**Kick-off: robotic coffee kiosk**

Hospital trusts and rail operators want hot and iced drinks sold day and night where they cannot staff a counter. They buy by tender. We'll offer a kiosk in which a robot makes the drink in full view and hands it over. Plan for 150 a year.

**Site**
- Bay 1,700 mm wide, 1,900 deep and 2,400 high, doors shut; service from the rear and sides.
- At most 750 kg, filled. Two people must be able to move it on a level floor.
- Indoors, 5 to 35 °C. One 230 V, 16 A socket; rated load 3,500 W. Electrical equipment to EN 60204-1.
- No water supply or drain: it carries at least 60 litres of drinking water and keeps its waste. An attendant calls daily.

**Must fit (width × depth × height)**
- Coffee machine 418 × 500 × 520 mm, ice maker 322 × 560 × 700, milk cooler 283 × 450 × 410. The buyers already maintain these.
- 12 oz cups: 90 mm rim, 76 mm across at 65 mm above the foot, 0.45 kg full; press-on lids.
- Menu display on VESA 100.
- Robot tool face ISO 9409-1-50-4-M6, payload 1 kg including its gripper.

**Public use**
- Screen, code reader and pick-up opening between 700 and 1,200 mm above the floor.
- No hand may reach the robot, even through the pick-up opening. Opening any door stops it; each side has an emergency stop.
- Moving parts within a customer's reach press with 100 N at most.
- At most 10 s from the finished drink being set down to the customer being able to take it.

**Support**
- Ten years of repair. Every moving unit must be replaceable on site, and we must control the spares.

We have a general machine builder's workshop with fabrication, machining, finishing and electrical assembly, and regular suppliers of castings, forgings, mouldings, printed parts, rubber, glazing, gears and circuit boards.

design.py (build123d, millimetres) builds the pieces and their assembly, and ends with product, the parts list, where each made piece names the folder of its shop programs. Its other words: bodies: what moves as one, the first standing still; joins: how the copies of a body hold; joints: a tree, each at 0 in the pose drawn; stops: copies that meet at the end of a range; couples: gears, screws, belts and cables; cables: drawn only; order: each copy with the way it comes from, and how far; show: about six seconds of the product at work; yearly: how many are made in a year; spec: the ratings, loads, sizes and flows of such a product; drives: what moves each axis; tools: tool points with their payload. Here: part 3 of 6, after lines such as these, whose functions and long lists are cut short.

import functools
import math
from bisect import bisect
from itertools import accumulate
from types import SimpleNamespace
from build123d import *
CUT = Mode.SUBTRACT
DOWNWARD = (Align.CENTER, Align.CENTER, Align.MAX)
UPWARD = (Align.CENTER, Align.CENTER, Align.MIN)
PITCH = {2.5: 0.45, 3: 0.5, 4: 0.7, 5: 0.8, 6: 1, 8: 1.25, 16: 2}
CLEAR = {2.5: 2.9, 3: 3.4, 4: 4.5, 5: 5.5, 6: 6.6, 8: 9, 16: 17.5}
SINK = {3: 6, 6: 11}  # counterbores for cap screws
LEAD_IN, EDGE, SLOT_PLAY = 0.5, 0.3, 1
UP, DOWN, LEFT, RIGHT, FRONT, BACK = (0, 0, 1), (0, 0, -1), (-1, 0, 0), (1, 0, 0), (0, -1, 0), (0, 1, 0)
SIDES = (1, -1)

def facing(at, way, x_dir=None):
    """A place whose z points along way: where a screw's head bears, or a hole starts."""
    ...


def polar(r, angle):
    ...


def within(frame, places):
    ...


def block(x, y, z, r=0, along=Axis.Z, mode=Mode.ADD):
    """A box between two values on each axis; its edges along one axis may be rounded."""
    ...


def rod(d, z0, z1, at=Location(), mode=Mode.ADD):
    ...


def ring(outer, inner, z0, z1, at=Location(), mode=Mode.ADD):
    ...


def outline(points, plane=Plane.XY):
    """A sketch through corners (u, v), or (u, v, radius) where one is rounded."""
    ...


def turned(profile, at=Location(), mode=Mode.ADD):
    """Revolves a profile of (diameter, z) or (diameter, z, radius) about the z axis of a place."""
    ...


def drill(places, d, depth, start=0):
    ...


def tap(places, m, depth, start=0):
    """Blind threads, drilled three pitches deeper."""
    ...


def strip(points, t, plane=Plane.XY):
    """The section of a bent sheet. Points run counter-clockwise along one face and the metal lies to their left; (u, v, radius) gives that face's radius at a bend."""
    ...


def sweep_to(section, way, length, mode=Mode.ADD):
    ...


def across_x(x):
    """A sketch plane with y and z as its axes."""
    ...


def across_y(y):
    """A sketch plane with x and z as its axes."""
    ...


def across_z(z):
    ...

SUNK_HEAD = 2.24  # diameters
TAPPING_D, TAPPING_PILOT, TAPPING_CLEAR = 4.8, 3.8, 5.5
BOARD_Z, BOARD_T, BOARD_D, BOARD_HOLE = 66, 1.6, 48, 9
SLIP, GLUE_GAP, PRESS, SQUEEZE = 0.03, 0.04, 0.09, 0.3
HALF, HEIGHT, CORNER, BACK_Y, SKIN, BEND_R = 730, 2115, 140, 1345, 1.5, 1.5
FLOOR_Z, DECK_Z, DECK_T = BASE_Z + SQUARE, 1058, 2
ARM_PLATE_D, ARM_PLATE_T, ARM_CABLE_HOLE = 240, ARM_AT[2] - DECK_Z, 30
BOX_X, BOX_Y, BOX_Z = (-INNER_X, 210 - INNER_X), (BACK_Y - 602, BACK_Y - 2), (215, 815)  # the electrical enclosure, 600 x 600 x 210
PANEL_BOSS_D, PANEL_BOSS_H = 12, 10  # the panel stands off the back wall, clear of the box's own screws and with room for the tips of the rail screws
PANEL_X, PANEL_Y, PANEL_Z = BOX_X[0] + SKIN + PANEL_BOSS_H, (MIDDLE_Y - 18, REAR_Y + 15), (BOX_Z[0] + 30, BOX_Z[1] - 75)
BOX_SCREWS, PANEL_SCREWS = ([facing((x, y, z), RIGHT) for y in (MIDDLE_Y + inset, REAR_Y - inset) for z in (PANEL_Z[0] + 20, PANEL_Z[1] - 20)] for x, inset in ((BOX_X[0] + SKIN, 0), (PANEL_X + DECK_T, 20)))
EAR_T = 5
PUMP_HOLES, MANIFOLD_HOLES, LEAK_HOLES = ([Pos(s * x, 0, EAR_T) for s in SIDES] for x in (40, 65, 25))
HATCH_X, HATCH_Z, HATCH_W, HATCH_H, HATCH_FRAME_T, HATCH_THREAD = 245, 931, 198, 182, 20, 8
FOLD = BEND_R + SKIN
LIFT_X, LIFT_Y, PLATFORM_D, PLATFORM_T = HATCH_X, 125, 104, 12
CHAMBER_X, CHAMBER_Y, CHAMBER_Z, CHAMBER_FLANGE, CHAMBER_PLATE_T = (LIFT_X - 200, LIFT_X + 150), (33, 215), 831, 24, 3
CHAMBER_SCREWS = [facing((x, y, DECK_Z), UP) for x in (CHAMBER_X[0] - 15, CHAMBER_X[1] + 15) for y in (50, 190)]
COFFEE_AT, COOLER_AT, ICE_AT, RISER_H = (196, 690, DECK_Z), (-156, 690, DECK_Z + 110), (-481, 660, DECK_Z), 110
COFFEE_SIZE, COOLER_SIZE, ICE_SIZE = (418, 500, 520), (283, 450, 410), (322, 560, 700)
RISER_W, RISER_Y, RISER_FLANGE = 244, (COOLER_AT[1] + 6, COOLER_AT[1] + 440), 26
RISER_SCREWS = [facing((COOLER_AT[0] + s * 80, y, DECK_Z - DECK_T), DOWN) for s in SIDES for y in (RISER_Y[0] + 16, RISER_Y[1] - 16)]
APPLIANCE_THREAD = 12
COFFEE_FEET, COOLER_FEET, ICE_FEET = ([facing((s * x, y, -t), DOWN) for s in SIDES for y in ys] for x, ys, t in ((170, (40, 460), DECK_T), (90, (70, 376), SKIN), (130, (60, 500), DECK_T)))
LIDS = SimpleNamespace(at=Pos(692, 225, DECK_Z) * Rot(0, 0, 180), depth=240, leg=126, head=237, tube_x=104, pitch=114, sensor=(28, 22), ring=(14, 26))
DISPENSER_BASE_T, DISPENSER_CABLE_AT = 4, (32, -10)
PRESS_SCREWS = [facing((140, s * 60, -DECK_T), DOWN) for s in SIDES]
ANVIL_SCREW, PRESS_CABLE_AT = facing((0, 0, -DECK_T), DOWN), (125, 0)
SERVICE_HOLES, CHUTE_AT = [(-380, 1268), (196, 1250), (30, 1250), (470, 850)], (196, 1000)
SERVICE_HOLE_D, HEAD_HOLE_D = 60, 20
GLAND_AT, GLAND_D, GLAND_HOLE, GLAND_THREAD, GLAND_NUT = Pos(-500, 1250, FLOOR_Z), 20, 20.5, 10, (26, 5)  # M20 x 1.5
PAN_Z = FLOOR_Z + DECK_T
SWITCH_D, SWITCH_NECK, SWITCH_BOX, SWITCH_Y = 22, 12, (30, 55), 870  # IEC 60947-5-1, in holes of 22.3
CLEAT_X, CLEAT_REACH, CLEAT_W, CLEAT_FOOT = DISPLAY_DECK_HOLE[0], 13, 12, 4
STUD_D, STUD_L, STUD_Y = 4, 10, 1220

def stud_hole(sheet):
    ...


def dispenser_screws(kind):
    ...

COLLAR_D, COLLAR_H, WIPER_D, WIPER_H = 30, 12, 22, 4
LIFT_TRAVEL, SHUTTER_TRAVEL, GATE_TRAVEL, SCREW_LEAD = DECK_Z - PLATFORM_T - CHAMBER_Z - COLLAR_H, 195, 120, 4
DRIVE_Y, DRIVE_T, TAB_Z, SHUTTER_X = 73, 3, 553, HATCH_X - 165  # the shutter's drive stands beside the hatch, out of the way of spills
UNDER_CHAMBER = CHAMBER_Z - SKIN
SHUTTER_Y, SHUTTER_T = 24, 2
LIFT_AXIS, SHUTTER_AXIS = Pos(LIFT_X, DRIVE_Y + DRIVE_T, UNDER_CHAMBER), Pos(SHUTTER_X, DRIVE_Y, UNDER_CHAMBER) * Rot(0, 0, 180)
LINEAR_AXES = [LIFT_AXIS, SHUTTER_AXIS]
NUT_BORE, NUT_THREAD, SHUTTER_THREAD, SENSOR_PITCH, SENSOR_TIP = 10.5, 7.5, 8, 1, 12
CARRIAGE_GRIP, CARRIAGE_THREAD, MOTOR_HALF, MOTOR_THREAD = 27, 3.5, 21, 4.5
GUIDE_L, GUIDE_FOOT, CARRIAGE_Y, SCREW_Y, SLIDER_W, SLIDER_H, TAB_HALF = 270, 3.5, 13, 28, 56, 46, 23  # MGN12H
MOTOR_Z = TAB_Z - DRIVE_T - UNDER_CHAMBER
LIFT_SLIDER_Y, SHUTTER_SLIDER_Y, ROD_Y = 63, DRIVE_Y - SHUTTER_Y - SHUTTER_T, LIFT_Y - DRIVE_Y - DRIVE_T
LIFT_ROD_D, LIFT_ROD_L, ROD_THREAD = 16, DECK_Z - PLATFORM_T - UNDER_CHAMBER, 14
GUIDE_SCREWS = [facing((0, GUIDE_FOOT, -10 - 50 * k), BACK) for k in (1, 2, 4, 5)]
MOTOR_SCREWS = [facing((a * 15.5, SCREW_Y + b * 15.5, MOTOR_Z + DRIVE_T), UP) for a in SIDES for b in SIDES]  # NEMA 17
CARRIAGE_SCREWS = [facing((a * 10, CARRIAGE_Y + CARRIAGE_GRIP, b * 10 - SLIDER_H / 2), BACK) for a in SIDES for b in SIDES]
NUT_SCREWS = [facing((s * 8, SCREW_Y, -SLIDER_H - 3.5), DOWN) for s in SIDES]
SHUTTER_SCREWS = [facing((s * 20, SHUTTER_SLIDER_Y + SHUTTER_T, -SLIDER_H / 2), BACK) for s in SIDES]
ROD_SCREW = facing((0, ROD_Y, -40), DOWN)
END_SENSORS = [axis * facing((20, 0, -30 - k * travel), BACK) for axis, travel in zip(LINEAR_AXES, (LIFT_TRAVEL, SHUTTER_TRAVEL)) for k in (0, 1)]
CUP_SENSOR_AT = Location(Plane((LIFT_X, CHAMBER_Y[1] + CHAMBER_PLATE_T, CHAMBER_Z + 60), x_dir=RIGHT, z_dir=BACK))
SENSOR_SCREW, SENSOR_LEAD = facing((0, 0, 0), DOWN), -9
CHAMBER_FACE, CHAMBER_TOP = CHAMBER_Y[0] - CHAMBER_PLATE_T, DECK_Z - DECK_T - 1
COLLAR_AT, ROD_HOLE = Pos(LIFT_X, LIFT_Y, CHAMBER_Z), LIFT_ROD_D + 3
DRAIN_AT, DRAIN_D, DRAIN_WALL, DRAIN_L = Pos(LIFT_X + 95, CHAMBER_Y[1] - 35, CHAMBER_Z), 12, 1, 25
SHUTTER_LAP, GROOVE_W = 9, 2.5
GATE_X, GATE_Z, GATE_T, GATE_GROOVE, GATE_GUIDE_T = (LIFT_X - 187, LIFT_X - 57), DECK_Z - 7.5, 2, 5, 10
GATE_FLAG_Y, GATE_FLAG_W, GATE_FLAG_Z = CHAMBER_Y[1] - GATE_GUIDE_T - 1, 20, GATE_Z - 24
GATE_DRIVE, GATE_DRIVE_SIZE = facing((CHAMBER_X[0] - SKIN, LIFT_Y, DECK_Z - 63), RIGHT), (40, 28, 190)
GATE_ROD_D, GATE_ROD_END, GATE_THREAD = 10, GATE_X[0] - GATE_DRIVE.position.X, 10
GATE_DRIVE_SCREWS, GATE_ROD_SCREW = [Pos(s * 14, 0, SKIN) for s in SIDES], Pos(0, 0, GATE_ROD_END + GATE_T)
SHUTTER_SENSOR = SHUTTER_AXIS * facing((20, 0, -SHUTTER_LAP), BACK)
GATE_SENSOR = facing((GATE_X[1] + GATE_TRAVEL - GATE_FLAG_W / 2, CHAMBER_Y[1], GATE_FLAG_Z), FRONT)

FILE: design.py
SAFETY_SENSORS = [SHUTTER_SENSOR, GATE_SENSOR * Pos(0, 0, GATE_GUIDE_T - SENSOR_TIP)]
# What is spilt on the sill runs down the shutter into a gutter, which hangs from the chamber by its two ends and drains to the waste canister.
GUTTER_X, GUTTER_Y, GUTTER_Z, GUTTER_R = (HATCH_X - 126, HATCH_X + 126), (17, 61), (542, 576), 20
GUTTER_OUTLET = facing((GUTTER_X[1], sum(GUTTER_Y) / 2, GUTTER_Z[0] + SKIN + DRAIN_D / 2 - DRAIN_WALL), LEFT)
# A guide's z runs along it, and its y stands out from the plate that carries it.
GROOVE_Y, SHUTTER_GUIDE_W, SHUTTER_GUIDE_T = CHAMBER_FACE - SHUTTER_Y - SHUTTER_T / 2, 24, 8
SHUTTER_GUIDE = SimpleNamespace(
    length=220, places=[facing((HATCH_X + s * (HATCH_W / 2 + 1), CHAMBER_FACE, 925), (0, 0, -s), (s, 0, 0)) for s in SIDES], screws=[facing((16.5, SHUTTER_GUIDE_T, k * 85), BACK) for k in (-1, 0, 1)],
    section=[(0, 0), (SHUTTER_GUIDE_W, 0), (SHUTTER_GUIDE_W, SHUTTER_GUIDE_T), (0, SHUTTER_GUIDE_T), *((x, GROOVE_Y + s * GROOVE_W / 2) for x, s in ((0, 1), (SHUTTER_LAP - 0.5, 1), (SHUTTER_LAP - 0.5, -1), (0, -1)))])
GATE_GUIDE = SimpleNamespace(
    length=270, places=[facing((LIFT_X - 60, y, GATE_Z), along, DOWN) for y, along in zip(CHAMBER_Y, (RIGHT, LEFT))], screws=[facing((9.5, -CHAMBER_PLATE_T, k * 110), FRONT) for k in (-1, 0, 1)],
    section=[(-4.5, 0), (15.5, 0), (15.5, GATE_GUIDE_T), *((s * GROOVE_W / 2, GATE_GUIDE_T - deep) for s, deep in ((1, 0), (1, GATE_GROOVE), (-1, GATE_GROOVE), (-1, 0))), (-4.5, GATE_GUIDE_T)])
APRON_Z = SHUTTER_GUIDE.places[0].position.Z - SHUTTER_GUIDE.length / 2
SHUTTER_GUIDE_SCREWS, GATE_GUIDE_SCREWS = ([place * screw for place in guide.places for screw in guide.screws] for guide in (SHUTTER_GUIDE, GATE_GUIDE))


def make_chamber():
    (x0, x1), top = CHAMBER_X, DECK_Z - DECK_T - SKIN
    line = [(x0 - CHAMBER_FLANGE, top), (x0 - SKIN, top, BEND_R), (x0 - SKIN, UNDER_CHAMBER, FOLD), (x1 + SKIN, UNDER_CHAMBER, FOLD), (x1 + SKIN, top, BEND_R), (x1 + CHAMBER_FLANGE, top)]
    with BuildPart() as part:
        sweep_to(strip(line, SKIN, across_y(CHAMBER_Y[0])), BACK, CHAMBER_Y[1] - CHAMBER_Y[0])
        drill(CHAMBER_SCREWS, TAPPING_PILOT, SKIN, DECK_T)
        drill([COLLAR_AT], ROD_HOLE, SKIN)
        drill([DRAIN_AT], DRAIN_D + 0.1, SKIN)
        drill(within(GATE_DRIVE, GATE_DRIVE_SCREWS), CLEAR[4], SKIN)
        drill([GATE_DRIVE], GATE_ROD_D + 2, SKIN, -SKIN)
    return part.part


def make_chamber_back():
    with BuildPart() as part:
        block((CHAMBER_X[0] - SKIN, CHAMBER_X[1] + SKIN), (CHAMBER_Y[1], CHAMBER_Y[1] + CHAMBER_PLATE_T), (UNDER_CHAMBER, CHAMBER_TOP), FOLD, Axis.Y)
        drill([CUP_SENSOR_AT], CLEAR[4], CHAMBER_PLATE_T)
        drill([CUP_SENSOR_AT * Pos(SENSOR_LEAD, 0)], 7, CHAMBER_PLATE_T)
        drill(GATE_GUIDE_SCREWS[3:], TAPPING_CLEAR, CHAMBER_PLATE_T)
        drill([GATE_SENSOR], 8, CHAMBER_PLATE_T)
    return part.part


def make_chamber_front():
    """Carries the guides. Its sill keeps spills in the chamber, and its apron drips into the gutter."""
    x0, x1 = CHAMBER_X[0] - SKIN, CHAMBER_X[1] + SKIN
    a, b = (HATCH_X - s * (HATCH_W / 2 + 1 + SHUTTER_GUIDE_W) for s in SIDES)
    lower = [(a, UNDER_CHAMBER), (a, APRON_Z), (b, APRON_Z), (b, UNDER_CHAMBER)]
    with BuildPart() as part:
        sweep_to(outline([(*corner, FOLD) for corner in ((x0, CHAMBER_TOP), (x0, UNDER_CHAMBER), *lower, (x1, UNDER_CHAMBER), (x1, CHAMBER_TOP))], across_y(CHAMBER_FACE)), BACK, CHAMBER_PLATE_T)
        block((HATCH_X - HATCH_W / 2, HATCH_X + HATCH_W / 2), (CHAMBER_FACE, CHAMBER_Y[0]), (HATCH_Z - HATCH_H / 2, HATCH_Z + HATCH_H / 2), 2, Axis.Y, CUT)
        drill(SHUTTER_GUIDE_SCREWS, 4, CHAMBER_PLATE_T, SHUTTER_GUIDE_T)
        drill(GATE_GUIDE_SCREWS[:3], TAPPING_CLEAR, CHAMBER_PLATE_T)
    return part.part


WIPER_Z = COLLAR_H - LEAD_IN - WIPER_H
COLLAR_PROFILE = [(ROD_HOLE, 0), (COLLAR_D, 0), (COLLAR_D, COLLAR_H - LEAD_IN), (COLLAR_D - 1, COLLAR_H), (WIPER_D + 1, COLLAR_H), (WIPER_D, COLLAR_H - LEAD_IN), (WIPER_D, WIPER_Z), (ROD_HOLE, WIPER_Z)]


def make_rod_collar():
    """Stands higher than the sill, holds the wiper, and stops the lift."""
    with BuildPart() as part:
        turned(COLLAR_PROFILE)
    return part.part


def make_rod_wiper():
    outer, lip = WIPER_D + SQUEEZE, LIFT_ROD_D - 2 * SQUEEZE
    with BuildPart() as part:
        turned([(lip + 2, 0), (outer, 0), (outer, WIPER_H - 1), (lip + 2.5, WIPER_H - 1), (lip + 1, WIPER_H), (lip, WIPER_H - 0.5), (lip + 2, 1.5)])
    return part.part


def make_drain_stub():
    with BuildPart() as part:
        ring(DRAIN_D, DRAIN_D - 2 * DRAIN_WALL, -DRAIN_L, 0)
    return part.part


def make_gutter():
    (y0, y1), (z0, z1) = GUTTER_Y, GUTTER_Z
    with BuildPart() as part:
        sweep_to(strip([(y0, z1), (y0, z0, GUTTER_R), (y1, z0, GUTTER_R), (y1, z1)], SKIN, across_x(GUTTER_X[0])), RIGHT, GUTTER_X[1] - GUTTER_X[0])
    return part.part


def make_gutter_end(outlet):
    """The left one shields the shutter's drive from splashes; the right one has the outlet."""
    (y0, y1), z0, z1, neck = GUTTER_Y, GUTTER_Z[0] - 5, GUTTER_Z[1], CHAMBER_Y[0]
    with BuildPart() as part:
        sweep_to(outline([(y0, z1, 3), (y0, z0, 6), (y1, z0, 6), (y1, UNDER_CHAMBER), (neck, UNDER_CHAMBER), (neck, z1, 3)], across_x(GUTTER_X[outlet])), RIGHT if outlet else LEFT, CHAMBER_PLATE_T)
        if outlet:
            drill([GUTTER_OUTLET], DRAIN_D + 0.1, CHAMBER_PLATE_T)
    return part.part


def countersink(screws, m, t):
    sink = SUNK_HEAD * m
    for screw in screws:
        turned([(0, 0), (sink, 0), (CLEAR[m], (CLEAR[m] - sink) / 2), (CLEAR[m], -t), (0, -t)], screw, CUT)


def make_shutter_guide():
    with BuildPart() as part:
        extrude(outline(SHUTTER_GUIDE.section), SHUTTER_GUIDE.length / 2, both=True)
        countersink(SHUTTER_GUIDE.screws, 4, SHUTTER_GUIDE_T)
    return part.part


def make_gate_guide():
    with BuildPart() as part:
        extrude(outline(GATE_GUIDE.section), GATE_GUIDE.length / 2, both=True)
        drill(GATE_GUIDE.screws, TAPPING_PILOT, GATE_GUIDE_T, CHAMBER_PLATE_T)
    return part.part


def make_gate():
    """Slides under the deck's hole. One tab hangs down to the actuator's rod, and one is the safety sensor's flag."""
    (x0, x1), top, bend = GATE_X, GATE_Z + GATE_T / 2, 2 * GATE_T
    y0, y1 = (y + s * (GATE_GUIDE_T - GATE_GROOVE + 0.5) for y, s in zip(CHAMBER_Y, SIDES))
    heel, notch, root = x0 + bend + 1, x1 - GATE_FLAG_W - 4, GATE_FLAG_Y - bend - 1
    with BuildPart() as part:
        sweep_to(outline([(heel, y0, 3), (x1, y0, 3), (x1, root), (notch, root, 2), (notch, y1, 3), (heel, y1, 3)], across_z(top)), DOWN, GATE_T)
        extrude(strip([(heel + 5, top), (x0, top, bend), (x0, GATE_DRIVE.position.Z - 10)], GATE_T, across_y(LIFT_Y)), 20, both=True)
        sweep_to(strip([(GATE_FLAG_Y, GATE_FLAG_Z - 8), (GATE_FLAG_Y, top, bend), (root - 5, top)], GATE_T, across_x(x1)), LEFT, GATE_FLAG_W)
        drill([GATE_DRIVE * GATE_ROD_SCREW], CLEAR[4], GATE_T)
    return part.part

def make_gate_actuator():
    w, h, length = GATE_DRIVE_SIZE
    with BuildPart() as part:
        block((-w / 2, w / 2), (-h / 2, h / 2), (-length, 0), 6)
        turned([(0, 0), (GATE_ROD_D + 0.1, 0), (GATE_ROD_D + 0.1, -15), (18.1, -15), (18.1, -25 - GATE_TRAVEL), (0, -25 - GATE_TRAVEL)], mode=CUT)
        drill(GATE_DRIVE_SCREWS, 4, GATE_THREAD, SKIN)
    return part.part


def make_gate_rod():
    with BuildPart() as part:
        turned([(0, GATE_ROD_END), (GATE_ROD_D, GATE_ROD_END), (GATE_ROD_D, -15 - GATE_TRAVEL), (18, -15 - GATE_TRAVEL), (18, -25 - GATE_TRAVEL), (0, -25 - GATE_TRAVEL)])
        drill([GATE_ROD_SCREW], 4, GATE_THREAD, GATE_T)
    return part.part


def make_drive_plate():
    with BuildPart() as part:
        block((SHUTTER_X - 35, LIFT_X + 35), (DRIVE_Y, DRIVE_Y + DRIVE_T), (TAB_Z + DRIVE_T + 2, UNDER_CHAMBER))
        for axis in LINEAR_AXES:
            section = strip([(-DRIVE_T, MOTOR_Z + 20), (-DRIVE_T, MOTOR_Z, 2 * DRIVE_T), (SCREW_Y + MOTOR_HALF, MOTOR_Z)], DRIVE_T, Plane(axis * Location(across_x(0))))
            extrude(section, TAB_HALF, both=True)
            drill(within(axis, MOTOR_SCREWS), CLEAR[3], DRIVE_T)
            rod(22.5, MOTOR_Z, MOTOR_Z + DRIVE_T, axis * Pos(0, SCREW_Y), CUT)
            drill(within(axis, GUIDE_SCREWS), 3, DRIVE_T, GUIDE_FOOT)
        drill([*END_SENSORS, SHUTTER_SENSOR], 8, DRIVE_T)
    return part.part


def make_guide_rail():
    with BuildPart() as part:
        block((-6, 6), (0, 8), (-GUIDE_L, 0))
        for s in SIDES:
            block((s * 5, s * 6), (4.5, 6.5), (-GUIDE_L, 0), mode=CUT)
        drill(GUIDE_SCREWS, CLEAR[3], GUIDE_FOOT)
        drill(GUIDE_SCREWS, 6, 5, -5)
    return part.part


def make_carriage():
    with BuildPart() as part:
        block((-13.5, 13.5), (3, CARRIAGE_Y), (0.3 - SLIDER_H, -0.3))
        block((-6.03, 6.03), (0, 8.03), (-SLIDER_H, 0), mode=CUT)
        for s in SIDES:
            block((s * 5.03, s * 6.03), (4.53, 6.47), (0.3 - SLIDER_H, -0.3))
        drill(CARRIAGE_SCREWS, 3, CARRIAGE_THREAD, CARRIAGE_GRIP)
    return part.part


def make_stepper():
    with BuildPart() as part:
        block((-MOTOR_HALF, MOTOR_HALF), (SCREW_Y - MOTOR_HALF, SCREW_Y + MOTOR_HALF), (MOTOR_Z - 48, MOTOR_Z), 4)
        rod(22, MOTOR_Z, MOTOR_Z + 2, Pos(0, SCREW_Y))
        rod(36, MOTOR_Z - 60, MOTOR_Z - 48, Pos(0, SCREW_Y))  # the encoder
        turned([(0, MOTOR_Z + 2), (8.06, MOTOR_Z + 2), (8.06, MOTOR_Z - 8), (26.2, MOTOR_Z - 8), (26.2, MOTOR_Z - 40), (0, MOTOR_Z - 40)], Pos(0, SCREW_Y), CUT)
        drill(MOTOR_SCREWS, 3, MOTOR_THREAD, DRIVE_T)
    return part.part


def make_lead_screw():
    with BuildPart() as part:
        turned([(0, -2), (7, -2), (8, -2.5), (8, MOTOR_Z - 8.05), (26, MOTOR_Z - 8.05), (26, MOTOR_Z - 39.95), (0, MOTOR_Z - 39.95)], Pos(0, SCREW_Y))
    return part.part


def make_lead_nut():
    with BuildPart() as part:
        turned([(8.06, -SLIDER_H - 3.5), (22, -SLIDER_H - 3.5), (22, -SLIDER_H), (10.2, -SLIDER_H), (10.2, 11 - SLIDER_H), (8.06, 11 - SLIDER_H)], Pos(0, SCREW_Y))
        drill(NUT_SCREWS, CLEAR[3], 3.5)
    return part.part


def slider(end):
    block((-SLIDER_W / 2, SLIDER_W / 2), (CARRIAGE_Y, end), (-SLIDER_H, 0))
    rod(NUT_BORE, -SLIDER_H, 0, Pos(0, SCREW_Y), CUT)
    drill(CARRIAGE_SCREWS, CLEAR[3], CARRIAGE_GRIP)
    drill(CARRIAGE_SCREWS, SINK[3], 40, -40)
    tap(NUT_SCREWS, 3, NUT_THREAD, 3.5)


def make_lift_slider():
    with BuildPart() as part:
        slider(LIFT_SLIDER_Y)
        drill([ROD_SCREW], CLEAR[6], 40)
        drill([ROD_SCREW], SINK[6], 10, -10)
    return part.part


def make_shutter_slider():
    with BuildPart() as part:
        slider(SHUTTER_SLIDER_Y)
        tap(SHUTTER_SCREWS, 3, SHUTTER_THREAD, SHUTTER_T)
    return part.part


ROD_ENDS = [facing((0, 0, 0), DOWN), facing((0, 0, LIFT_ROD_L), UP)]


def make_lift_rod():
    with BuildPart() as part:
        rod(LIFT_ROD_D, 0, LIFT_ROD_L)
        tap(ROD_ENDS, 6, ROD_THREAD)
    return part.part


PLATFORM_SEAT = 2
PLATFORM_PROFILE = [(CLEAR[6], 0), (PLATFORM_D - 2, 0), (PLATFORM_D, 1), (PLATFORM_D, PLATFORM_T - 1), (PLATFORM_D - 2, PLATFORM_T), (72, PLATFORM_T), (64, PLATFORM_T - PLATFORM_SEAT),
                    (13.44, PLATFORM_T - PLATFORM_SEAT), (CLEAR[6], PLATFORM_T - PLATFORM_SEAT - 3.42)]


def make_lift_platform():
    with BuildPart() as part:
        turned(PLATFORM_PROFILE)
    return part.part


SHUTTER_XS, SHUTTER_ZS = ([middle - s * (size / 2 + SHUTTER_LAP) for s in SIDES] for middle, size in ((HATCH_X, HATCH_W), (HATCH_Z, HATCH_H)))


def make_shutter():
    """Its arm passes under the left guide and rises to the slider, so that spills drip off at the elbow, over the gutter."""
    (x0, x1), (z0, z1) = SHUTTER_XS, SHUTTER_ZS
    tail0, tail1, tail_z, neck, under_guide = SHUTTER_X - 30, SHUTTER_X + 30, TAB_Z + SHUTTER_TRAVEL, x0 + 13, APRON_Z - 3
    arm = [(neck, z0, 3), (neck, under_guide - 14, 3), (tail1, under_guide, 3), (tail1, UNDER_CHAMBER - 3, 3), (tail0, UNDER_CHAMBER - 3, 3), (tail0, tail_z, 3), (tail1, tail_z, 3),
           (tail1, under_guide - 26, 3), (neck + 15, under_guide - 48, 3), (neck + 45, z0, 6)]
    with BuildPart() as part:
        sweep_to(outline([(x0, z1, 3), (x0, z0, 3), *arm, (x1, z0, 3), (x1, z1, 3)], across_y(SHUTTER_Y)), BACK, SHUTTER_T)
        countersink(within(SHUTTER_AXIS, SHUTTER_SCREWS), 3, SHUTTER_T)
    return part.part


def make_shutter_edge():
    """A rubber trim on the edge that could meet a hand."""
    wall, top, ends = 1.2, SHUTTER_ZS[1], (HATCH_X - HATCH_W / 2, HATCH_X + HATCH_W / 2)
    with BuildPart() as part:
        block(ends, (SHUTTER_Y - wall, SHUTTER_Y + SHUTTER_T + wall), (top - 7, top + 3), 1, Axis.X)
        block(ends, (SHUTTER_Y, SHUTTER_Y + SHUTTER_T), (top - 7, top), mode=CUT)
    return part.part


@functools.cache
def make_end_sensor():
    with BuildPart() as part:
        rod(8, -18, SENSOR_TIP)
    return part.part


def make_cup_sensor():
    with BuildPart() as part:
        block((-14, 14), (-10, 10), (0, 27), 2)
        drill([SENSOR_SCREW], 4, 8)
    return part.part


# ---------------------------------------------------------------- cup and lid dispensers
HEAD_Z, HEAD_TOP, HEAD_T, HEAD_R, BACK_R = 214, 322, 2, 60, 16
DROPPER_H, DROP_D, MAGAZINE_D, MAGAZINE_WALL, MAGAZINE_L, SOCKET_DEPTH = HEAD_TOP - HEAD_Z - HEAD_T, 96, 100, 3, 490, 30
WHITE_TUBE_D, WHITE_TUBE_L = 122, 282
DROPPER_BORE, CAM_RING_D, CAM_TURN = 94, 105, 60  # one turn of the motor's crank swings the ring out and back to its park switch
DROPPER_SCREWS = [facing((x, y, -HEAD_T), DOWN) for x, y in ((80, 0), (-42, -42))]
HEAD_LID_SCREW = facing((80, 0, DROPPER_H + HEAD_T), UP)
KNOBS, KNOB_D, KNOB_NECK, KNOB_H, KNOB_THREAD = [Pos(46, s * 102, HEAD_TOP + HEAD_T) for s in SIDES], 25, 12, 24, 10  # to lift the lid dispenser's top by
KNOB_SCREW = facing((0, 0, -HEAD_T), DOWN)


def dropper_places(kind):
    return [Pos(kind.tube_x, s * kind.pitch / 2, HEAD_Z + HEAD_T) for s in (-1, 1)]


def sensor_place(kind):
    return facing((*kind.sensor, HEAD_Z), DOWN)


def head_line(kind):
    y = kind.depth / 2
    return [(0, -y, BACK_R), (kind.head, -y, HEAD_R), (kind.head, y, HEAD_R), (0, y, BACK_R)]


def make_dispenser_base(kind):
    y = kind.depth / 2
    with BuildPart() as part:
        sweep_to(outline([(0, -y, BACK_R), (kind.leg, -y), (kind.leg, y), (0, y, BACK_R)]), UP, DISPENSER_BASE_T)
        drill(dispenser_screws(kind), 4, DISPENSER_BASE_T, DECK_T)
        rod(ARM_CABLE_HOLE, 0, DISPENSER_BASE_T, Pos(DISPENSER_CABLE_AT), CUT)
    return part.part


def make_pedestal(kind):
    y = kind.depth / 2
    with BuildPart() as part:
        sweep_to(strip([(kind.leg, y), (0, y, BACK_R), (0, -y, BACK_R), (kind.leg, -y)], SKIN, across_z(DISPENSER_BASE_T)), UP, HEAD_Z - DISPENSER_BASE_T)
    return part.part


def make_head_floor(kind):
    with BuildPart() as part:
        sweep_to(outline(head_line(kind), across_z(HEAD_Z)), UP, HEAD_T)
        drill(dropper_places(kind), DROP_D, HEAD_T)
        drill([place * screw for place in dropper_places(kind) for screw in DROPPER_SCREWS], CLEAR[4], HEAD_T)
        drill([sensor_place(kind)], CLEAR[4], HEAD_T)
        drill([sensor_place(kind) * Pos(SENSOR_LEAD, 0)], 7, HEAD_T)
        rod(HEAD_HOLE_D, HEAD_Z, HEAD_Z + HEAD_T, Pos(DISPENSER_CABLE_AT), CUT)
    return part.part


def make_head_band(kind):
    with BuildPart() as part:
        sweep_to(strip([(0, -0.2), *head_line(kind), (0, 0.2)], SKIN, across_z(HEAD_Z + HEAD_T)), UP, DROPPER_H)
    return part.part


def make_head_lid(kind):
    with BuildPart() as part:
        sweep_to(outline(head_line(kind), across_z(HEAD_TOP)), UP, HEAD_T)
        drill(dropper_places(kind), MAGAZINE_D + 1, HEAD_T, -DROPPER_H - HEAD_T)
        drill([place * HEAD_LID_SCREW for place in dropper_places(kind)], CLEAR[4], HEAD_T)
        if kind is LIDS:
            drill(KNOBS, CLEAR[4], HEAD_T)
    return part.part


def make_head_knob():
    with BuildPart() as part:
        turned([(0, 0), (KNOB_NECK, 0), (KNOB_NECK, KNOB_H / 2, 2), (KNOB_D, KNOB_H / 2, 3), (KNOB_D, KNOB_H, 4), (0, KNOB_H)])
        drill([KNOB_SCREW], 4, KNOB_THREAD, HEAD_T)
    return part.part


def make_dropper(kind):
    with BuildPart() as part:
        block((-58, 105), (-56, 56), (0, DROPPER_H), 30)
        rod(DROPPER_BORE, 0, DROPPER_H, mode=CUT)
        rod(CAM_RING_D + 0.2, *kind.ring, mode=CUT)
        rod(MAGAZINE_D + 0.4, DROPPER_H - SOCKET_DEPTH, DROPPER_H, mode=CUT)
        drill([*DROPPER_SCREWS, HEAD_LID_SCREW], 4, 8, HEAD_T)
    return part.part


def make_cam_ring(kind):
    """Turns in the dropper; its ramps peel the lowest piece off the stack."""
    with BuildPart() as part:
        ring(CAM_RING_D, DROPPER_BORE, kind.ring[0] + 0.05, kind.ring[1] - 0.05)
        with PolarLocations(DROPPER_BORE / 2, 6):
            with Locations(Pos(0, 0, sum(kind.ring) / 2) * Rot(20, 0, 0)):
                Box(9, 18, 2)
    return part.part


def make_magazine_tube():
    with BuildPart() as part:
        ring(MAGAZINE_D, MAGAZINE_D - 2 * MAGAZINE_WALL, 0, MAGAZINE_L)
    return part.part


def make_white_magazine():
    with BuildPart() as part:
        ring(WHITE_TUBE_D, WHITE_TUBE_D - 2 * MAGAZINE_WALL, 0, WHITE_TUBE_L)
    return part.part


# ---------------------------------------------------------------- lid press
PRESS_HALF, PRESS_NOSE, PRESS_COLUMN, PRESS_BACK, PRESS_H, PRESS_BROW, PRESS_THROAT = 95, -44, 48, 190, 472, (434, -10), 161
SHELF_Z, PRESS_STROKE, ANVIL_D, ANVIL_H, PAD_Z, PAD_H = 260, 65, 92, 48, 226, 20
COLUMN_T, PRESS_LAP, ACTUATOR_FLANGE, ANVIL_THREAD, PAD_THREAD = 4, 20, 5, 17, 16
ACTUATOR_SCREWS = [facing((0, s * 26, SHELF_Z - ACTUATOR_FLANGE), DOWN) for s in SIDES]
ACTUATOR_L, TIE_Z = 170, 70
PRESS_BACK_SCREWS = [facing((PRESS_BACK + SKIN, s * 70, z), RIGHT) for z in (PRESS_H - PRESS_LAP + 8, TIE_Z) for s in SIDES]


def make_press_base():
    with BuildPart() as part:
        block((-ANVIL_D / 2 - 2, PRESS_BACK), (-PRESS_HALF, PRESS_HALF), (0, DISPENSER_BASE_T), 2)
        drill(PRESS_SCREWS, 4, DISPENSER_BASE_T, DECK_T)
        drill([ANVIL_SCREW], CLEAR[6], DISPENSER_BASE_T, DECK_T)
        rod(ARM_CABLE_HOLE, 0, DISPENSER_BASE_T, Pos(PRESS_CABLE_AT), CUT)
    return part.part


def press_top_line():
    return [(PRESS_BACK, DISPENSER_BASE_T), (PRESS_BACK, PRESS_H, FOLD), (PRESS_BROW[1], PRESS_H, FOLD), (PRESS_NOSE, PRESS_BROW[0], FOLD)]


def make_press_cheek():
    with BuildPart() as part:
        sweep_to(outline([*press_top_line(), (PRESS_NOSE, PRESS_THROAT, 85), (PRESS_COLUMN, PRESS_THROAT, 4), (PRESS_COLUMN, DISPENSER_BASE_T)], across_y(0)), BACK, SKIN)
    return part.part


def make_press_cover():
    with BuildPart() as part:
        sweep_to(strip([(PRESS_BACK, PRESS_H - PRESS_LAP), *press_top_line()[1:], (PRESS_NOSE, SHELF_Z - 12)], SKIN, across_y(SKIN - PRESS_HALF)), BACK, 2 * (PRESS_HALF - SKIN))
        drill(PRESS_BACK_SCREWS[:2], TAPPING_PILOT, SKIN, SKIN)
    return part.part


def make_press_tie():
    with BuildPart() as part:
        block((PRESS_BACK - SKIN, PRESS_BACK), (SKIN - PRESS_HALF, PRESS_HALF - SKIN), (TIE_Z - PRESS_LAP / 2, TIE_Z + PRESS_LAP / 2))
        drill(PRESS_BACK_SCREWS[2:], TAPPING_PILOT, SKIN, SKIN)
    return part.part


def make_press_back():
    """Comes off toward the side door, to plug in the actuator."""
    with BuildPart() as part:
        block((PRESS_BACK, PRESS_BACK + SKIN), (-PRESS_HALF, PRESS_HALF), (DISPENSER_BASE_T + 1, PRESS_H - FOLD), 2, Axis.X)
        drill(PRESS_BACK_SCREWS, TAPPING_CLEAR, SKIN)
    return part.part


def make_press_column():
    x, z = PRESS_COLUMN + COLUMN_T, SHELF_Z + COLUMN_T
    with BuildPart() as part:
        sweep_to(strip([(x, DISPENSER_BASE_T), (x, z, 2 * COLUMN_T), (PRESS_NOSE + SKIN, z)], COLUMN_T, across_y(SKIN - PRESS_HALF)), BACK, 2 * (PRESS_HALF - SKIN))
        rod(37, SHELF_Z, z, mode=CUT)
        drill(ACTUATOR_SCREWS, 4, COLUMN_T, ACTUATOR_FLANGE)
    return part.part


ANVIL_PROFILE = [(6, 0), (ANVIL_D, 0), (ANVIL_D, ANVIL_H - 1), (ANVIL_D - 2, ANVIL_H), (72, ANVIL_H), (64, ANVIL_H - 2), (6 - PITCH[6], ANVIL_H - 2), (6 - PITCH[6], ANVIL_THREAD), (6, ANVIL_THREAD)]


def make_press_anvil():
    with BuildPart() as part:
        turned(ANVIL_PROFILE)
    return part.part


def make_actuator_case():
    with BuildPart() as part:
        block((-20, 20), (-33, 33), (SHELF_Z - 5, SHELF_Z), 6)
        rod(36, SHELF_Z, SHELF_Z + ACTUATOR_L)
        turned([(0, SHELF_Z - 5), (12.1, SHELF_Z - 5), (12.1, SHELF_Z + 15), (20.1, SHELF_Z + 15), (20.1, SHELF_Z + 25 + PRESS_STROKE), (0, SHELF_Z + 25 + PRESS_STROKE)], mode=CUT)
        drill(ACTUATOR_SCREWS, CLEAR[4], 5)
    return part.part


def make_actuator_rod():
    piston, shoulder = SHELF_Z + 15 + PRESS_STROKE, PAD_Z + PAD_H
    with BuildPart() as part:
        turned([(0, shoulder - PAD_THREAD), (8, shoulder - PAD_THREAD), (8, shoulder), (12, shoulder), (12, piston), (20, piston), (20, piston + 10), (0, piston + 10)])
    return part.part


PAD_PROFILE = [(8, 3), (78, 3), (82, 0), (ANVIL_D - 2, 0), (ANVIL_D, 1), (ANVIL_D, PAD_H - 1), (ANVIL_D - 2, PAD_H), (8, PAD_H)]


def make_press_pad():
    with BuildPart() as part:
        turned(PAD_PROFILE)
    return part.part


# ---------------------------------------------------------------- bought appliances
COFFEE_BAY, COFFEE_BAY_Z, COFFEE_BAY_DEPTH, COFFEE_TANK = (-99, 170), (12, 355), 130, (-189, -104)
ICE_BAY, ICE_BAY_Z, ICE_BAY_DEPTH = (-142, 142), (154, 496), 150


def cabinet(size, r):
    block((-size[0] / 2, size[0] / 2), (0, size[1]), (0, size[2]), r)


def make_coffee_body():
    with BuildPart() as part:
        cabinet(COFFEE_SIZE, 14)
        block(COFFEE_BAY, (0, COFFEE_BAY_DEPTH), COFFEE_BAY_Z, mode=CUT)
        block(COFFEE_TANK, (0, 6), (60, 480), mode=CUT)
        block((COFFEE_BAY[0], COFFEE_BAY[1] - 5), (-14, 0), (COFFEE_BAY_Z[1], 510), 6, Axis.Y)
        block((COFFEE_BAY[0] + 14, COFFEE_BAY[1] - 19), (-14, -13), (COFFEE_BAY_Z[1] + 14, 496), mode=CUT)
        block((COFFEE_BAY[1] - 5, COFFEE_BAY[1] + 3), (-10, 0), (COFFEE_BAY_Z[1] + 5, 485), 3, Axis.Y)  # the trim beside the screen
        block((-50, 125), (4, 15), (COFFEE_BAY_Z[1] - 8, COFFEE_BAY_Z[1]))  # the spout's carrier and its bail
        block((-27, 66), (9, 15), (304, COFFEE_BAY_Z[1]))
        block((-21, 60), (9, 15), (311, COFFEE_BAY_Z[1] - 8), mode=CUT)
        drill(COFFEE_FEET, 6, APPLIANCE_THREAD, DECK_T)
    return part.part


def make_coffee_bay():
    (x0, x1), (z0, z1), back = COFFEE_BAY, COFFEE_BAY_Z, COFFEE_BAY_DEPTH
    with BuildPart() as part:
        block((x0, x1), (back - 4, back), (z0, z1))
        block((x0, x1), (back - 30, back), (280, z1))
        sweep_to(outline([(-62, 280), (-38, 160, 15), (115, 160, 15), (122, 280)], across_y(back - 4)), FRONT, 2)
        rod(136, 0, 5, facing((30, back - 4, 212), FRONT))
        block((x1 - 32, x1), (back - 50, back), (198, 272), 5)  # the hot water outlet
        block((x0, x1), (-30, back), (z0, 36))
        block((x0 + 20, x1), (-25, back), (115, 160), 6)
        for k in range(11):
            block((x0 + 40 + 20 * k, x0 + 46 + 20 * k), (-10, back - 25), (156, 160), mode=CUT)
    return part.part


def make_coffee_spout():
    with BuildPart() as part:
        block((-20, 70), (15, 85), (312, COFFEE_BAY_Z[1]), 8)
        for x in (14, 36):
            rod(9, 302, 312, Pos(x, 50))
    return part.part


def make_coffee_tank():
    with BuildPart() as part:
        block(COFFEE_TANK, (1, 6), (60, 480))
    return part.part


def make_milk_cooler():
    x = COOLER_SIZE[0] / 2
    with BuildPart() as part:
        cabinet(COOLER_SIZE, 10)
        for z in (30, 253):  # the seams of plinth and fascia
            block((-x, x), (0, 3), (z, z + 4), mode=CUT)
        for s in SIDES:
            block((s * 115, s * 117), (0, 3), (30, COOLER_SIZE[2]), mode=CUT)
        for k in range(3):  # the pilot lamps
            rod(5, 0, 1.5, facing((10, 0, 334 + 12 * k), FRONT))
        block((-14, 14), (0, 4), (35, 235), 6, Axis.Y, CUT)
        back = (COOLER_SIZE[1] - 3, COOLER_SIZE[1])
        for z in (60, COOLER_SIZE[2] - 14):  # the seams and grip of the loading door, which faces the rear doors
            block((-x, x), back, (z, z + 4), mode=CUT)
        block((90, 118), (back[0] - 9, back[1]), (140, 320), 6, Axis.Y, CUT)
        drill(COOLER_FEET, 6, APPLIANCE_THREAD, SKIN)
    return part.part


def make_cooler_riser():
    (y0, y1), top = RISER_Y, DECK_Z + RISER_H
    line = [(y1 - RISER_FLANGE, DECK_Z), (y1, DECK_Z, FOLD), (y1, top, FOLD), (y0, top, FOLD), (y0, DECK_Z, FOLD), (y0 + RISER_FLANGE, DECK_Z)]
    with BuildPart() as part:
        extrude(strip(line, SKIN, across_x(COOLER_AT[0])), RISER_W / 2, both=True)
        drill(RISER_SCREWS, TAPPING_PILOT, SKIN, DECK_T)
        drill(within(Pos(COOLER_AT), COOLER_FEET), CLEAR[6], SKIN)
    return part.part


def make_ice_body():
    with BuildPart() as part:
        cabinet(ICE_SIZE, 6)
        block((-200, 200), (0, 20), (ICE_BAY_Z[1], ICE_SIZE[2]), mode=CUT)
        block(ICE_BAY, (0, ICE_BAY_DEPTH), ICE_BAY_Z, mode=CUT)
        block((-110, 110), (ICE_BAY_DEPTH, ICE_BAY_DEPTH + 3), (ICE_BAY_Z[0], 355), mode=CUT)
        block((-150, 150), (-22, 0), (100, ICE_BAY_Z[0]))
        block((-150, 130), (0, 8), (8, 98), mode=CUT)
        drill(ICE_FEET, 6, APPLIANCE_THREAD, DECK_T)
    return part.part


def make_ice_fascia():
    with BuildPart() as part:
        block((-ICE_SIZE[0] / 2, ICE_SIZE[0] / 2), (0, 20), (ICE_BAY_Z[1], ICE_SIZE[2]), 4)
        sweep_to(outline([(-42, ICE_BAY_Z[1]), (-34, 362), (60, 362), (66, ICE_BAY_Z[1])], across_y(12)), BACK, 95)
        rod(60, 362, 400, Pos(13, 60), CUT)
    return part.part


def make_ice_keys():
    with BuildPart() as part:
        block((-116, 116), (-1.5, 0), (526, 665))
        block((-112, 112), (-1.5, 0), (530, 661), mode=CUT)
        for x in (-32, 4, 40):
            for z in (565, 595):
                block((x - 13, x + 13), (-3, 0), (z - 6, z + 6), 3, Axis.Y)
        for k in range(-3, 4):  # the pilot lamps
            rod(5, 0, 1.5, facing((4 + 15.5 * k, 0, 628), FRONT))
    return part.part


def make_ice_grille():
    with BuildPart() as part:
        block((-150, 130), (1, 8), (8, 98))
        block((66, 100), (-3, 1), (24, 60), 3, Axis.Y)
        for k in range(8):
            block((-135 + 23 * k, -125 + 23 * k), (1, 5), (22, 84), mode=CUT)
    return part.part


# ---------------------------------------------------------------- water and waste
BOTTLES = [Pos(x, y, PAN_Z) for x, y in ((520, 560), (520, 860), (520, 1160), (230, 560))]
BIN_AT, BIN_SIZE, BOTTLE_H, LANCE_H, PORT_H = Pos(*CHUTE_AT, PAN_Z), (200, 260, 560), 490, 515, 15
TANK, WASTE = SimpleNamespace(at=Pos(-120, 480, PAN_Z), size=(200, 140, 200), hose=8, ports=SIDES), SimpleNamespace(at=Pos(-170, 1130, PAN_Z), size=(290, 290, 350), hose=12, ports=(1, -1, 0))
GUTTER_PORT = facing((0, -WASTE.size[1] / 2, WASTE.size[2] - 20), FRONT)  # lower than the gutter, and above the float
PUMP_PORTS, PUMP_LEAD, MANIFOLD_PORTS = [(s * 15, -70, 72) for s in SIDES], (0, 70, 42), [(18 * k, 0, 36) for k in (2, 1, 0, -1, -2)]
VALVE_PORTS, VALVE_LEAD, LEAK_SENSOR_H = [(s * 24, 0, 36) for s in SIDES], (0, 14, 42), 22


def make_water_bottle():
    with BuildPart() as part:
        turned([(0, 0), (270, 0, 20), (270, 380, 50), (56, 435, 15), (56, BOTTLE_H), (44, BOTTLE_H), (44, 425), (266, 372, 48), (266, 2, 18), (0, 2)])
    return part.part


def make_suction_lance():
    """A soft tube, which bends out of the bottle under the deck. Its foot valve shuts when dry, so that an empty bottle lets no air in."""
    with BuildPart() as part:
        turned([(4, 6), (24, 6), (24, 36), (10, 42), (10, BOTTLE_H), (56.4, BOTTLE_H), (56.4, BOTTLE_H - 20), (62, BOTTLE_H - 20), (62, BOTTLE_H + 4), (14, BOTTLE_H + 4), (14, LANCE_H), (4, LANCE_H)])
        rod(2, BOTTLE_H, LANCE_H, Pos(15, 0), CUT)  # lets air in
    return part.part


def vessel(size, top):
    x, y, h = size[0] / 2, size[1] / 2, size[2]
    block((-x, x), (-y, y), (0, h), 30)
    block((3 - x, x - 3), (3 - y, y - 3), (3, h - top), 27, mode=CUT)


def make_grounds_bin():
    with BuildPart() as part:
        vessel(BIN_SIZE, 0)
    return part.part


def on_canister(kind, a, b):
    """A quarter point of the top: the hose ports lie at b = 1; the vented cap and the float switch at b = -1."""
    return Pos(a * kind.size[0] / 4, b * kind.size[1] / 4, kind.size[2])


def make_canister(kind):
    with BuildPart() as part:
        vessel(kind.size, 3)
        for s in kind.ports:
            rod(kind.hose + 6, 0, PORT_H, on_canister(kind, s, 1))
            rod(kind.hose - 4, -3, PORT_H, on_canister(kind, s, 1), CUT)
        rod(50, 0, PORT_H, on_canister(kind, 1, -1))
        if kind is TANK:
            turned([(0, -65), (8, -65), (8, -150), (26, -150), (26, -175), (0, -175)], on_canister(kind, -1, -1))
        else:
            rod(kind.hose + 6, 0, PORT_H, GUTTER_PORT)
            rod(kind.hose - 4, -3, PORT_H, GUTTER_PORT, CUT)
        turned([(0, PORT_H), (20, PORT_H), (20, -3), (8, -3), (8, -40), (26, -40), (26, -65), (0, -65)], on_canister(kind, -1, -1))
    return part.part


def make_manifold():
    with BuildPart() as part:
        block((-75, 75), (-12, 12), (0, EAR_T), 4)
        block((-52, 52), (-12, 12), (EAR_T, 30))
        for x, y, z in MANIFOLD_PORTS:
            rod(14, 30, z, Pos(x, y))
        drill(MANIFOLD_HOLES, TAPPING_CLEAR, EAR_T)
    return part.part


def make_pump():
    with BuildPart() as part:
        block((-50, 50), (-30, 30), (0, EAR_T), 8)
        block((-22, 22), (-28, 28), (EAR_T, 20))
        rod(56, -40, 70, facing((0, 0, 42), BACK))
        block((-30, 30), (-85, -40), (12, 72), 8, Axis.Y)
        drill(PUMP_HOLES, TAPPING_CLEAR, EAR_T)
    return part.part


def make_fill_valve():
    """Shut unless the first pump runs, so that the bottles, which stand higher, cannot siphon into the tank."""
    with BuildPart() as part:
        block((-50, 50), (-14, 14), (0, EAR_T), 4)
        block((-32, 32), (-12, 12), (EAR_T, 28))
        block((-14, 14), (-14, 14), (28, 66), 3)
        for x, y, z in VALVE_PORTS:
            rod(14, 28, z, Pos(x, y))
        drill(PUMP_HOLES, TAPPING_CLEAR, EAR_T)
    return part.part


def make_leak_sensor():
    with BuildPart() as part:
        block((-33, 33), (-12, 12), (0, EAR_T), 4)
        block((-16, 16), (-12, 12), (EAR_T, LEAK_SENSOR_H), 3)
        drill(LEAK_HOLES, TAPPING_CLEAR, EAR_T)
    return part.part


# ---------------------------------------------------------------- electrical panel
# On the panel x runs toward the rear, y up and z into the cabinet.
PANEL_AT = Location(Plane((PANEL_X + DECK_T, sum(PANEL_Y) / 2, 0), x_dir=BACK, z_dir=RIGHT))
DIN_L, DIN_T, DIN_ZS = 500, 1, (645, 470)  # TS 35 x 7.5
DIN_RAILS = [PANEL_AT * Pos(0, z) for z in DIN_ZS]
DIN_SCREWS = [facing((x, 0, DIN_T), UP) for x in (-235, 0, 235)]
# Units on the rails: name, rail, x, width, height, depth.
RAIL_UNITS = {"Terminal row": (0, 208, 62, 60, 48), "Isolator": (0, 158, 36, 85, 72), "Leakage breaker": (0, 120, 36, 85, 72), "Branch breakers": (0, 46, 108, 85, 72),
              "Contactor": (0, -33, 45, 80, 95), "Safety relay": (0, -82, 45, 99, 114), "Hatch contactor": (0, -130, 45, 80, 95), "Drive fuses": (0, -175, 36, 90, 114),
              "Control fuses": (0, -212, 36, 90, 114), "Arm supply": (1, 185, 86, 125, 128), "Control supply": (1, 100, 63, 125, 113), "Arm controller": (1, 32, 50, 130, 180), "Computer": (1, -35, 55, 130, 120), "Router": (1, -88, 30, 100, 85),
              "Lift driver": (1, -135, 34, 118, 76), "Shutter driver": (1, -180, 34, 118, 76)}
STATION_BOARD, STANDOFF_L = (160, 100), 10
STATION_BOARD_AT = PANEL_AT * Pos(0, 315, STANDOFF_L - DECK_T)
OUTPUT_PLUGS = {name: (14 * k - 63, -41) for k, name in enumerate(("cup 1", "cup 2", "lid 1", "lid 2", "press", "gate", "fill", "feed", "fans", "lights"))}
SENSOR_PLUGS = {name: (12.5 * k - 62.5, 41) for k, name in enumerate(("cups", "lids", "chamber", "lift up", "lift down", "shutter up", "shutter down", "tank full", "tank low", "waste full", "leak"))}
SUPPLY_PLUG, BUS_PLUGS = (-72, 0), [(73, 10), (73, -6)]
STATION_HOLES = [facing((a * (STATION_BOARD[0] / 2 - 5), b * (STATION_BOARD[1] / 2 - 5), BOARD_T), UP) for a in SIDES for b in SIDES]
STANDOFFS = [STATION_BOARD_AT * hole * Pos(0, 0, -BOARD_T - STANDOFF_L) for hole in STATION_HOLES]
WASHER_T, TAG_T, TAG_L = 0.5, 1, 18
# Every cable leaves the enclosure through a seal that grips it: the loom's two lanes through entry plates, mains and earth through glands, the cord through a membrane grommet.
LOOM_OUT, LOOM_COLUMNS, LOOM_ROWS, LOOM_PITCH, BUS_DS = 28, 12, 4, 7, (2.4, 2.4, 2)
UPPER_LANE, LOWER_LANE, CORD_HOLE_D, BOX_TAB, CORD_D, MAINS_D, EARTH_D = 750, 375, 16, 25, 11, 8, 4
# The diameter of the cable in each slot of a lane; the other membranes stay shut.
UPPER_SLOTS = {27: 5, **dict.fromkeys(range(36, 40), 4), 40: 5, 41: 5, **dict.fromkeys(range(42, 46), 3)}
LOWER_SLOTS = {**dict.fromkeys((*range(9), 29, 30, 31), 4), **dict.fromkeys((9, 10, 24, 25, 26, 28, 32), 5), **dict.fromkeys(range(12, 23), 3), **dict(enumerate(BUS_DS, 33))}
ENTRY_SIZE, ENTRY_OPENING, ENTRY_T = (116, 60), (90, 36), 4
ENTRY_PLATES = [facing((PANEL_AT.position.X + LOOM_OUT + LOOM_PITCH * (LOOM_COLUMNS - 1) / 2, BOX_Y[0], z), FRONT) for z in (UPPER_LANE, LOWER_LANE)]
ENTRY_SCREWS = [facing((a * 51, b * 23, ENTRY_T), UP) for a in SIDES for b in SIDES]
MAINS_X, GLAND_PITCH = -502, 32
MAINS_GLANDS = [facing((MAINS_X + a * GLAND_PITCH / 2, BOX_Y[0], UPPER_LANE + b * GLAND_PITCH / 2), FRONT) for b in SIDES for a in SIDES]
EARTH_GLAND, EARTH_WAYS = facing((MAINS_X, BOX_Y[0], UPPER_LANE - 1.5 * GLAND_PITCH), FRONT), [Pos(polar(4.5, 60 * k)) for k in range(6)]
BOX_GLANDS, CORD_HOLE = [*MAINS_GLANDS, EARTH_GLAND], facing((GLAND_AT.position.X, GLAND_AT.position.Y, BOX_Z[0]), DOWN)
LID_SCREWS = [facing((BOX_X[1], y + a * BOX_TAB / 2, z + b * BOX_TAB / 2), RIGHT) for y, a in zip(BOX_Y, SIDES) for z, b in zip(BOX_Z, SIDES)]
# A filter fan blows in behind the left rear door's lowest slots, and the air leaves by a filter high in the far wall
FILTER_SIZE, FILTER_T, FILTER_OPENING, FILTER_PLAY, FILTER_DEPTH, FILTER_PITCH = 148, 5, 124, 1, 24, 134
BLOWER_SIZE, BLOWER_BORE, BLOWER_HUB, BLOWER_DEPTH, BLOWER_LEAD = 120, 115, 42, 58, (48, 48)
FILTER_FAN_AT, OUTLET_FILTER_AT = FILTERS = [facing((sum(BOX_X) / 2, y, z), out) for y, z, out in ((BOX_Y[1], 340, BACK), (BOX_Y[0], 600, FRONT))]
FILTER_SCREWS = [facing((a * FILTER_PITCH / 2, b * FILTER_PITCH / 2, FILTER_T), UP) for a in SIDES for b in SIDES]


def unit_place(name):
    rail, x = RAIL_UNITS[name][:2]
    return DIN_RAILS[rail] * Pos(x, 0)


# The isolator is turned from outside the enclosure, by a square shaft that enters a handle on the lid
ISOLATOR_DEPTH, LID_OUT, HANDLE_SHAFT, HANDLE_NUT = RAIL_UNITS["Isolator"][4], BOX_X[1] - PANEL_AT.position.X, 6, (30, 5)
HANDLE_AT = unit_place("Isolator") * Pos(0, 0, LID_OUT)


def make_isolator():
    with BuildPart() as part:
        add(make_rail_unit("Isolator"))
        with Locations(Pos(0, 0, ISOLATOR_DEPTH)):
            Box(HANDLE_SHAFT, HANDLE_SHAFT, LID_OUT - ISOLATOR_DEPTH, align=UPWARD)
    return part.part


def make_isolator_handle():
    with BuildPart() as part:
        rod(SWITCH_D, -SWITCH_NECK, 0)
        block((-33, 33), (-33, 33), (0, 8), 6)
        rod(48, 8, 16)
        block((-7, 7), (-24, 24), (16, 34), 5)
        with Locations(Pos(0, 0, 4)):
            Box(HANDLE_SHAFT + 0.2, HANDLE_SHAFT + 0.2, SWITCH_NECK + 4, align=DOWNWARD, mode=CUT)
    return part.part

def make_enclosure():
    rim = BOX_X[1] - SKIN
    with BuildPart() as part:
        block((BOX_X[0], rim), BOX_Y, BOX_Z)
        block((BOX_X[0] + SKIN, rim), *((low + SKIN, high - SKIN) for low, high in (BOX_Y, BOX_Z)), mode=CUT)
        with Locations(*(screw * Pos(0, 0, -SKIN) for screw in LID_SCREWS)):
            Box(BOX_TAB, BOX_TAB, SKIN, align=DOWNWARD)
        drill(LID_SCREWS, TAPPING_PILOT, SKIN, SKIN)
        drill(BOX_SCREWS, TAPPING_CLEAR, SKIN)
        for screw in PANEL_SCREWS:
            ring(PANEL_BOSS_D, 6, -DECK_T - PANEL_BOSS_H, -DECK_T, screw)
        for plate in ENTRY_PLATES:
            with BuildSketch(Plane(plate)):
                RectangleRounded(*ENTRY_OPENING, 3)
            extrude(amount=-SKIN, mode=CUT)
            drill(within(plate, ENTRY_SCREWS), TAPPING_PILOT, SKIN, ENTRY_T)
        for place in FILTERS:
            with BuildSketch(Plane(place)):
                RectangleRounded(FILTER_OPENING, FILTER_OPENING, 3)
            extrude(amount=-SKIN, mode=CUT)
            drill(within(place, FILTER_SCREWS), TAPPING_PILOT, SKIN, FILTER_T)
        drill(BOX_GLANDS, GLAND_HOLE, SKIN)
        drill([CORD_HOLE], CORD_HOLE_D, SKIN)
        stud_hole("Enclosure")
    return part.part


def slot_place(slot):
    """Where a cable of the loom passes its entry plate."""
    row, column = divmod(slot, LOOM_COLUMNS)
    return Pos(LOOM_PITCH * (column - (LOOM_COLUMNS - 1) / 2), LOOM_PITCH * ((LOOM_ROWS - 1) / 2 - row))


def make_entry_plate(slots):
    with BuildPart() as part:
        with BuildSketch():
            RectangleRounded(*ENTRY_SIZE, 6)
        extrude(amount=ENTRY_T)
        drill(ENTRY_SCREWS, TAPPING_CLEAR, ENTRY_T)
        for slot, d in slots.items():
            rod(d, 0, ENTRY_T, slot_place(slot), CUT)
    return part.part


def make_filter(fan):
    """A louvred frame that holds a filter mat; the inlet has its fan behind the mat."""
    case = FILTER_OPENING - FILTER_PLAY
    frame, neck, blower = ((-size / 2, size / 2) for size in (FILTER_SIZE, case, BLOWER_SIZE))
    with BuildPart() as part:
        block(frame, frame, (0, FILTER_T), 4)
        block(neck, neck, (-FILTER_DEPTH, 0), 3)
        with BuildSketch(across_z(FILTER_T)):
            with GridLocations(0, 12, 1, 10):
                SlotOverall(BLOWER_BORE, 8)
        extrude(amount=-FILTER_T, mode=CUT)
        drill(FILTER_SCREWS, TAPPING_CLEAR, FILTER_T)
        if fan:
            block(blower, blower, (-BLOWER_DEPTH, -FILTER_DEPTH), 7)
            ring(BLOWER_BORE, BLOWER_HUB, -BLOWER_DEPTH, -FILTER_DEPTH, mode=CUT)
    return part.part


def make_enclosure_lid():
    with BuildPart() as part:
        block((BOX_X[1] - SKIN, BOX_X[1]), BOX_Y, BOX_Z)
        drill(LID_SCREWS, TAPPING_CLEAR, SKIN)
        drill([HANDLE_AT], SWITCH_D + 0.3, SKIN)
        stud_hole("Enclosure lid")
    return part.part


def make_electrical_panel():
    with BuildPart() as part:
        block((PANEL_X, PANEL_X + DECK_T), PANEL_Y, PANEL_Z, 5, Axis.X)
        drill(PANEL_SCREWS, CLEAR[6], DECK_T)
        drill([rail * screw for rail in DIN_RAILS for screw in DIN_SCREWS], TAPPING_PILOT, DECK_T, DIN_T)
        stud_hole("Electrical panel")
        drill(STANDOFFS, 4.2, DECK_T, -DECK_T)
    return part.part


def make_din_rail():
    with BuildPart() as part:
        extrude(strip([(-17.5, 6.5), (-13.5, 6.5), (-13.5, 0), (13.5, 0), (13.5, 6.5), (17.5, 6.5)], 1, across_x(0)), DIN_L / 2, both=True)
        drill(DIN_SCREWS, TAPPING_CLEAR, DIN_T)
    return part.part


def make_rail_unit(name):
    w, h, depth = RAIL_UNITS[name][2:]
    x = (-w / 2, w / 2)
    with BuildPart() as part:
        block(x, (-h / 2, h / 2), (7.5, depth - 14), 2)
        block(x, (-h / 2 + 12, h / 2 - 12), (depth - 14, depth), 2)
        for s in SIDES:
            sweep_to(outline([(s * 17.55, 7.5), (s * 17.55, 6.45), (s * 17, 6.45), (s * 18, 3), (s * 19, 3), (s * 19, 7.5)], across_x(-w / 2 + 2)), RIGHT, w - 4)
    return part.part


def make_station_board():
    with BuildPart() as part:
        block((-STATION_BOARD[0] / 2, STATION_BOARD[0] / 2), (-STATION_BOARD[1] / 2, STATION_BOARD[1] / 2), (0, BOARD_T))
        drill(STATION_HOLES, 3.2, BOARD_T)
    return part.part


def make_standoff():
    with BuildPart() as part:
        ring(4.2, 3, 0, STANDOFF_L)
    return part.part


def make_earth_stud():
    with BuildPart() as part:
        turned([(0, 0), (STUD_D, 0), (STUD_D, STUD_L - 0.5), (STUD_D - 1, STUD_L), (0, STUD_L)])
    return part.part


def make_earth_tag():
    with BuildPart() as part:
        block((-4.5, TAG_L), (-4.5, 4.5), (0, TAG_T), 4)
        rod(4.3, 0, TAG_T, mode=CUT)
    return part.part


def make_cable_cleat():
    """Clamps the display's mains lead on one side of its stud, and the data lead on the other."""
    with BuildPart() as part:
        block((-CLEAT_REACH, CLEAT_REACH), (-CLEAT_W / 2, CLEAT_W / 2), (0, CLEAT_FOOT))
        for s, d in zip(SIDES, (MAINS_D, LOWER_SLOTS[28])):
            for r, mode in ((d / 2 + 2, Mode.ADD), (d / 2, CUT)):
                x0, x1, top = s * CLEAT_REACH - r, s * CLEAT_REACH + r, d / 2 + r
                extrude(outline([(x0, 0), (x1, 0), (x1, top, r - 0.5), (x0, top, r - 0.5)], across_y(0)), CLEAT_W / 2, both=True, mode=mode)
        rod(CLEAR[STUD_D], 0, CLEAT_FOOT, mode=CUT)
    return part.part


def make_toothed_washer():
    with BuildPart() as part:
        ring(8, 4.3, 0, WASHER_T)
    return part.part


# ---------------------------------------------------------------- places
def cartridge(name, size, case, output, parent, child, housed_in, limit, pose):
    return SimpleNamespace(name=name, size=size, case=case, output=output, parent=parent, child=child, housed_in=housed_in, limit=limit, pose=pose)
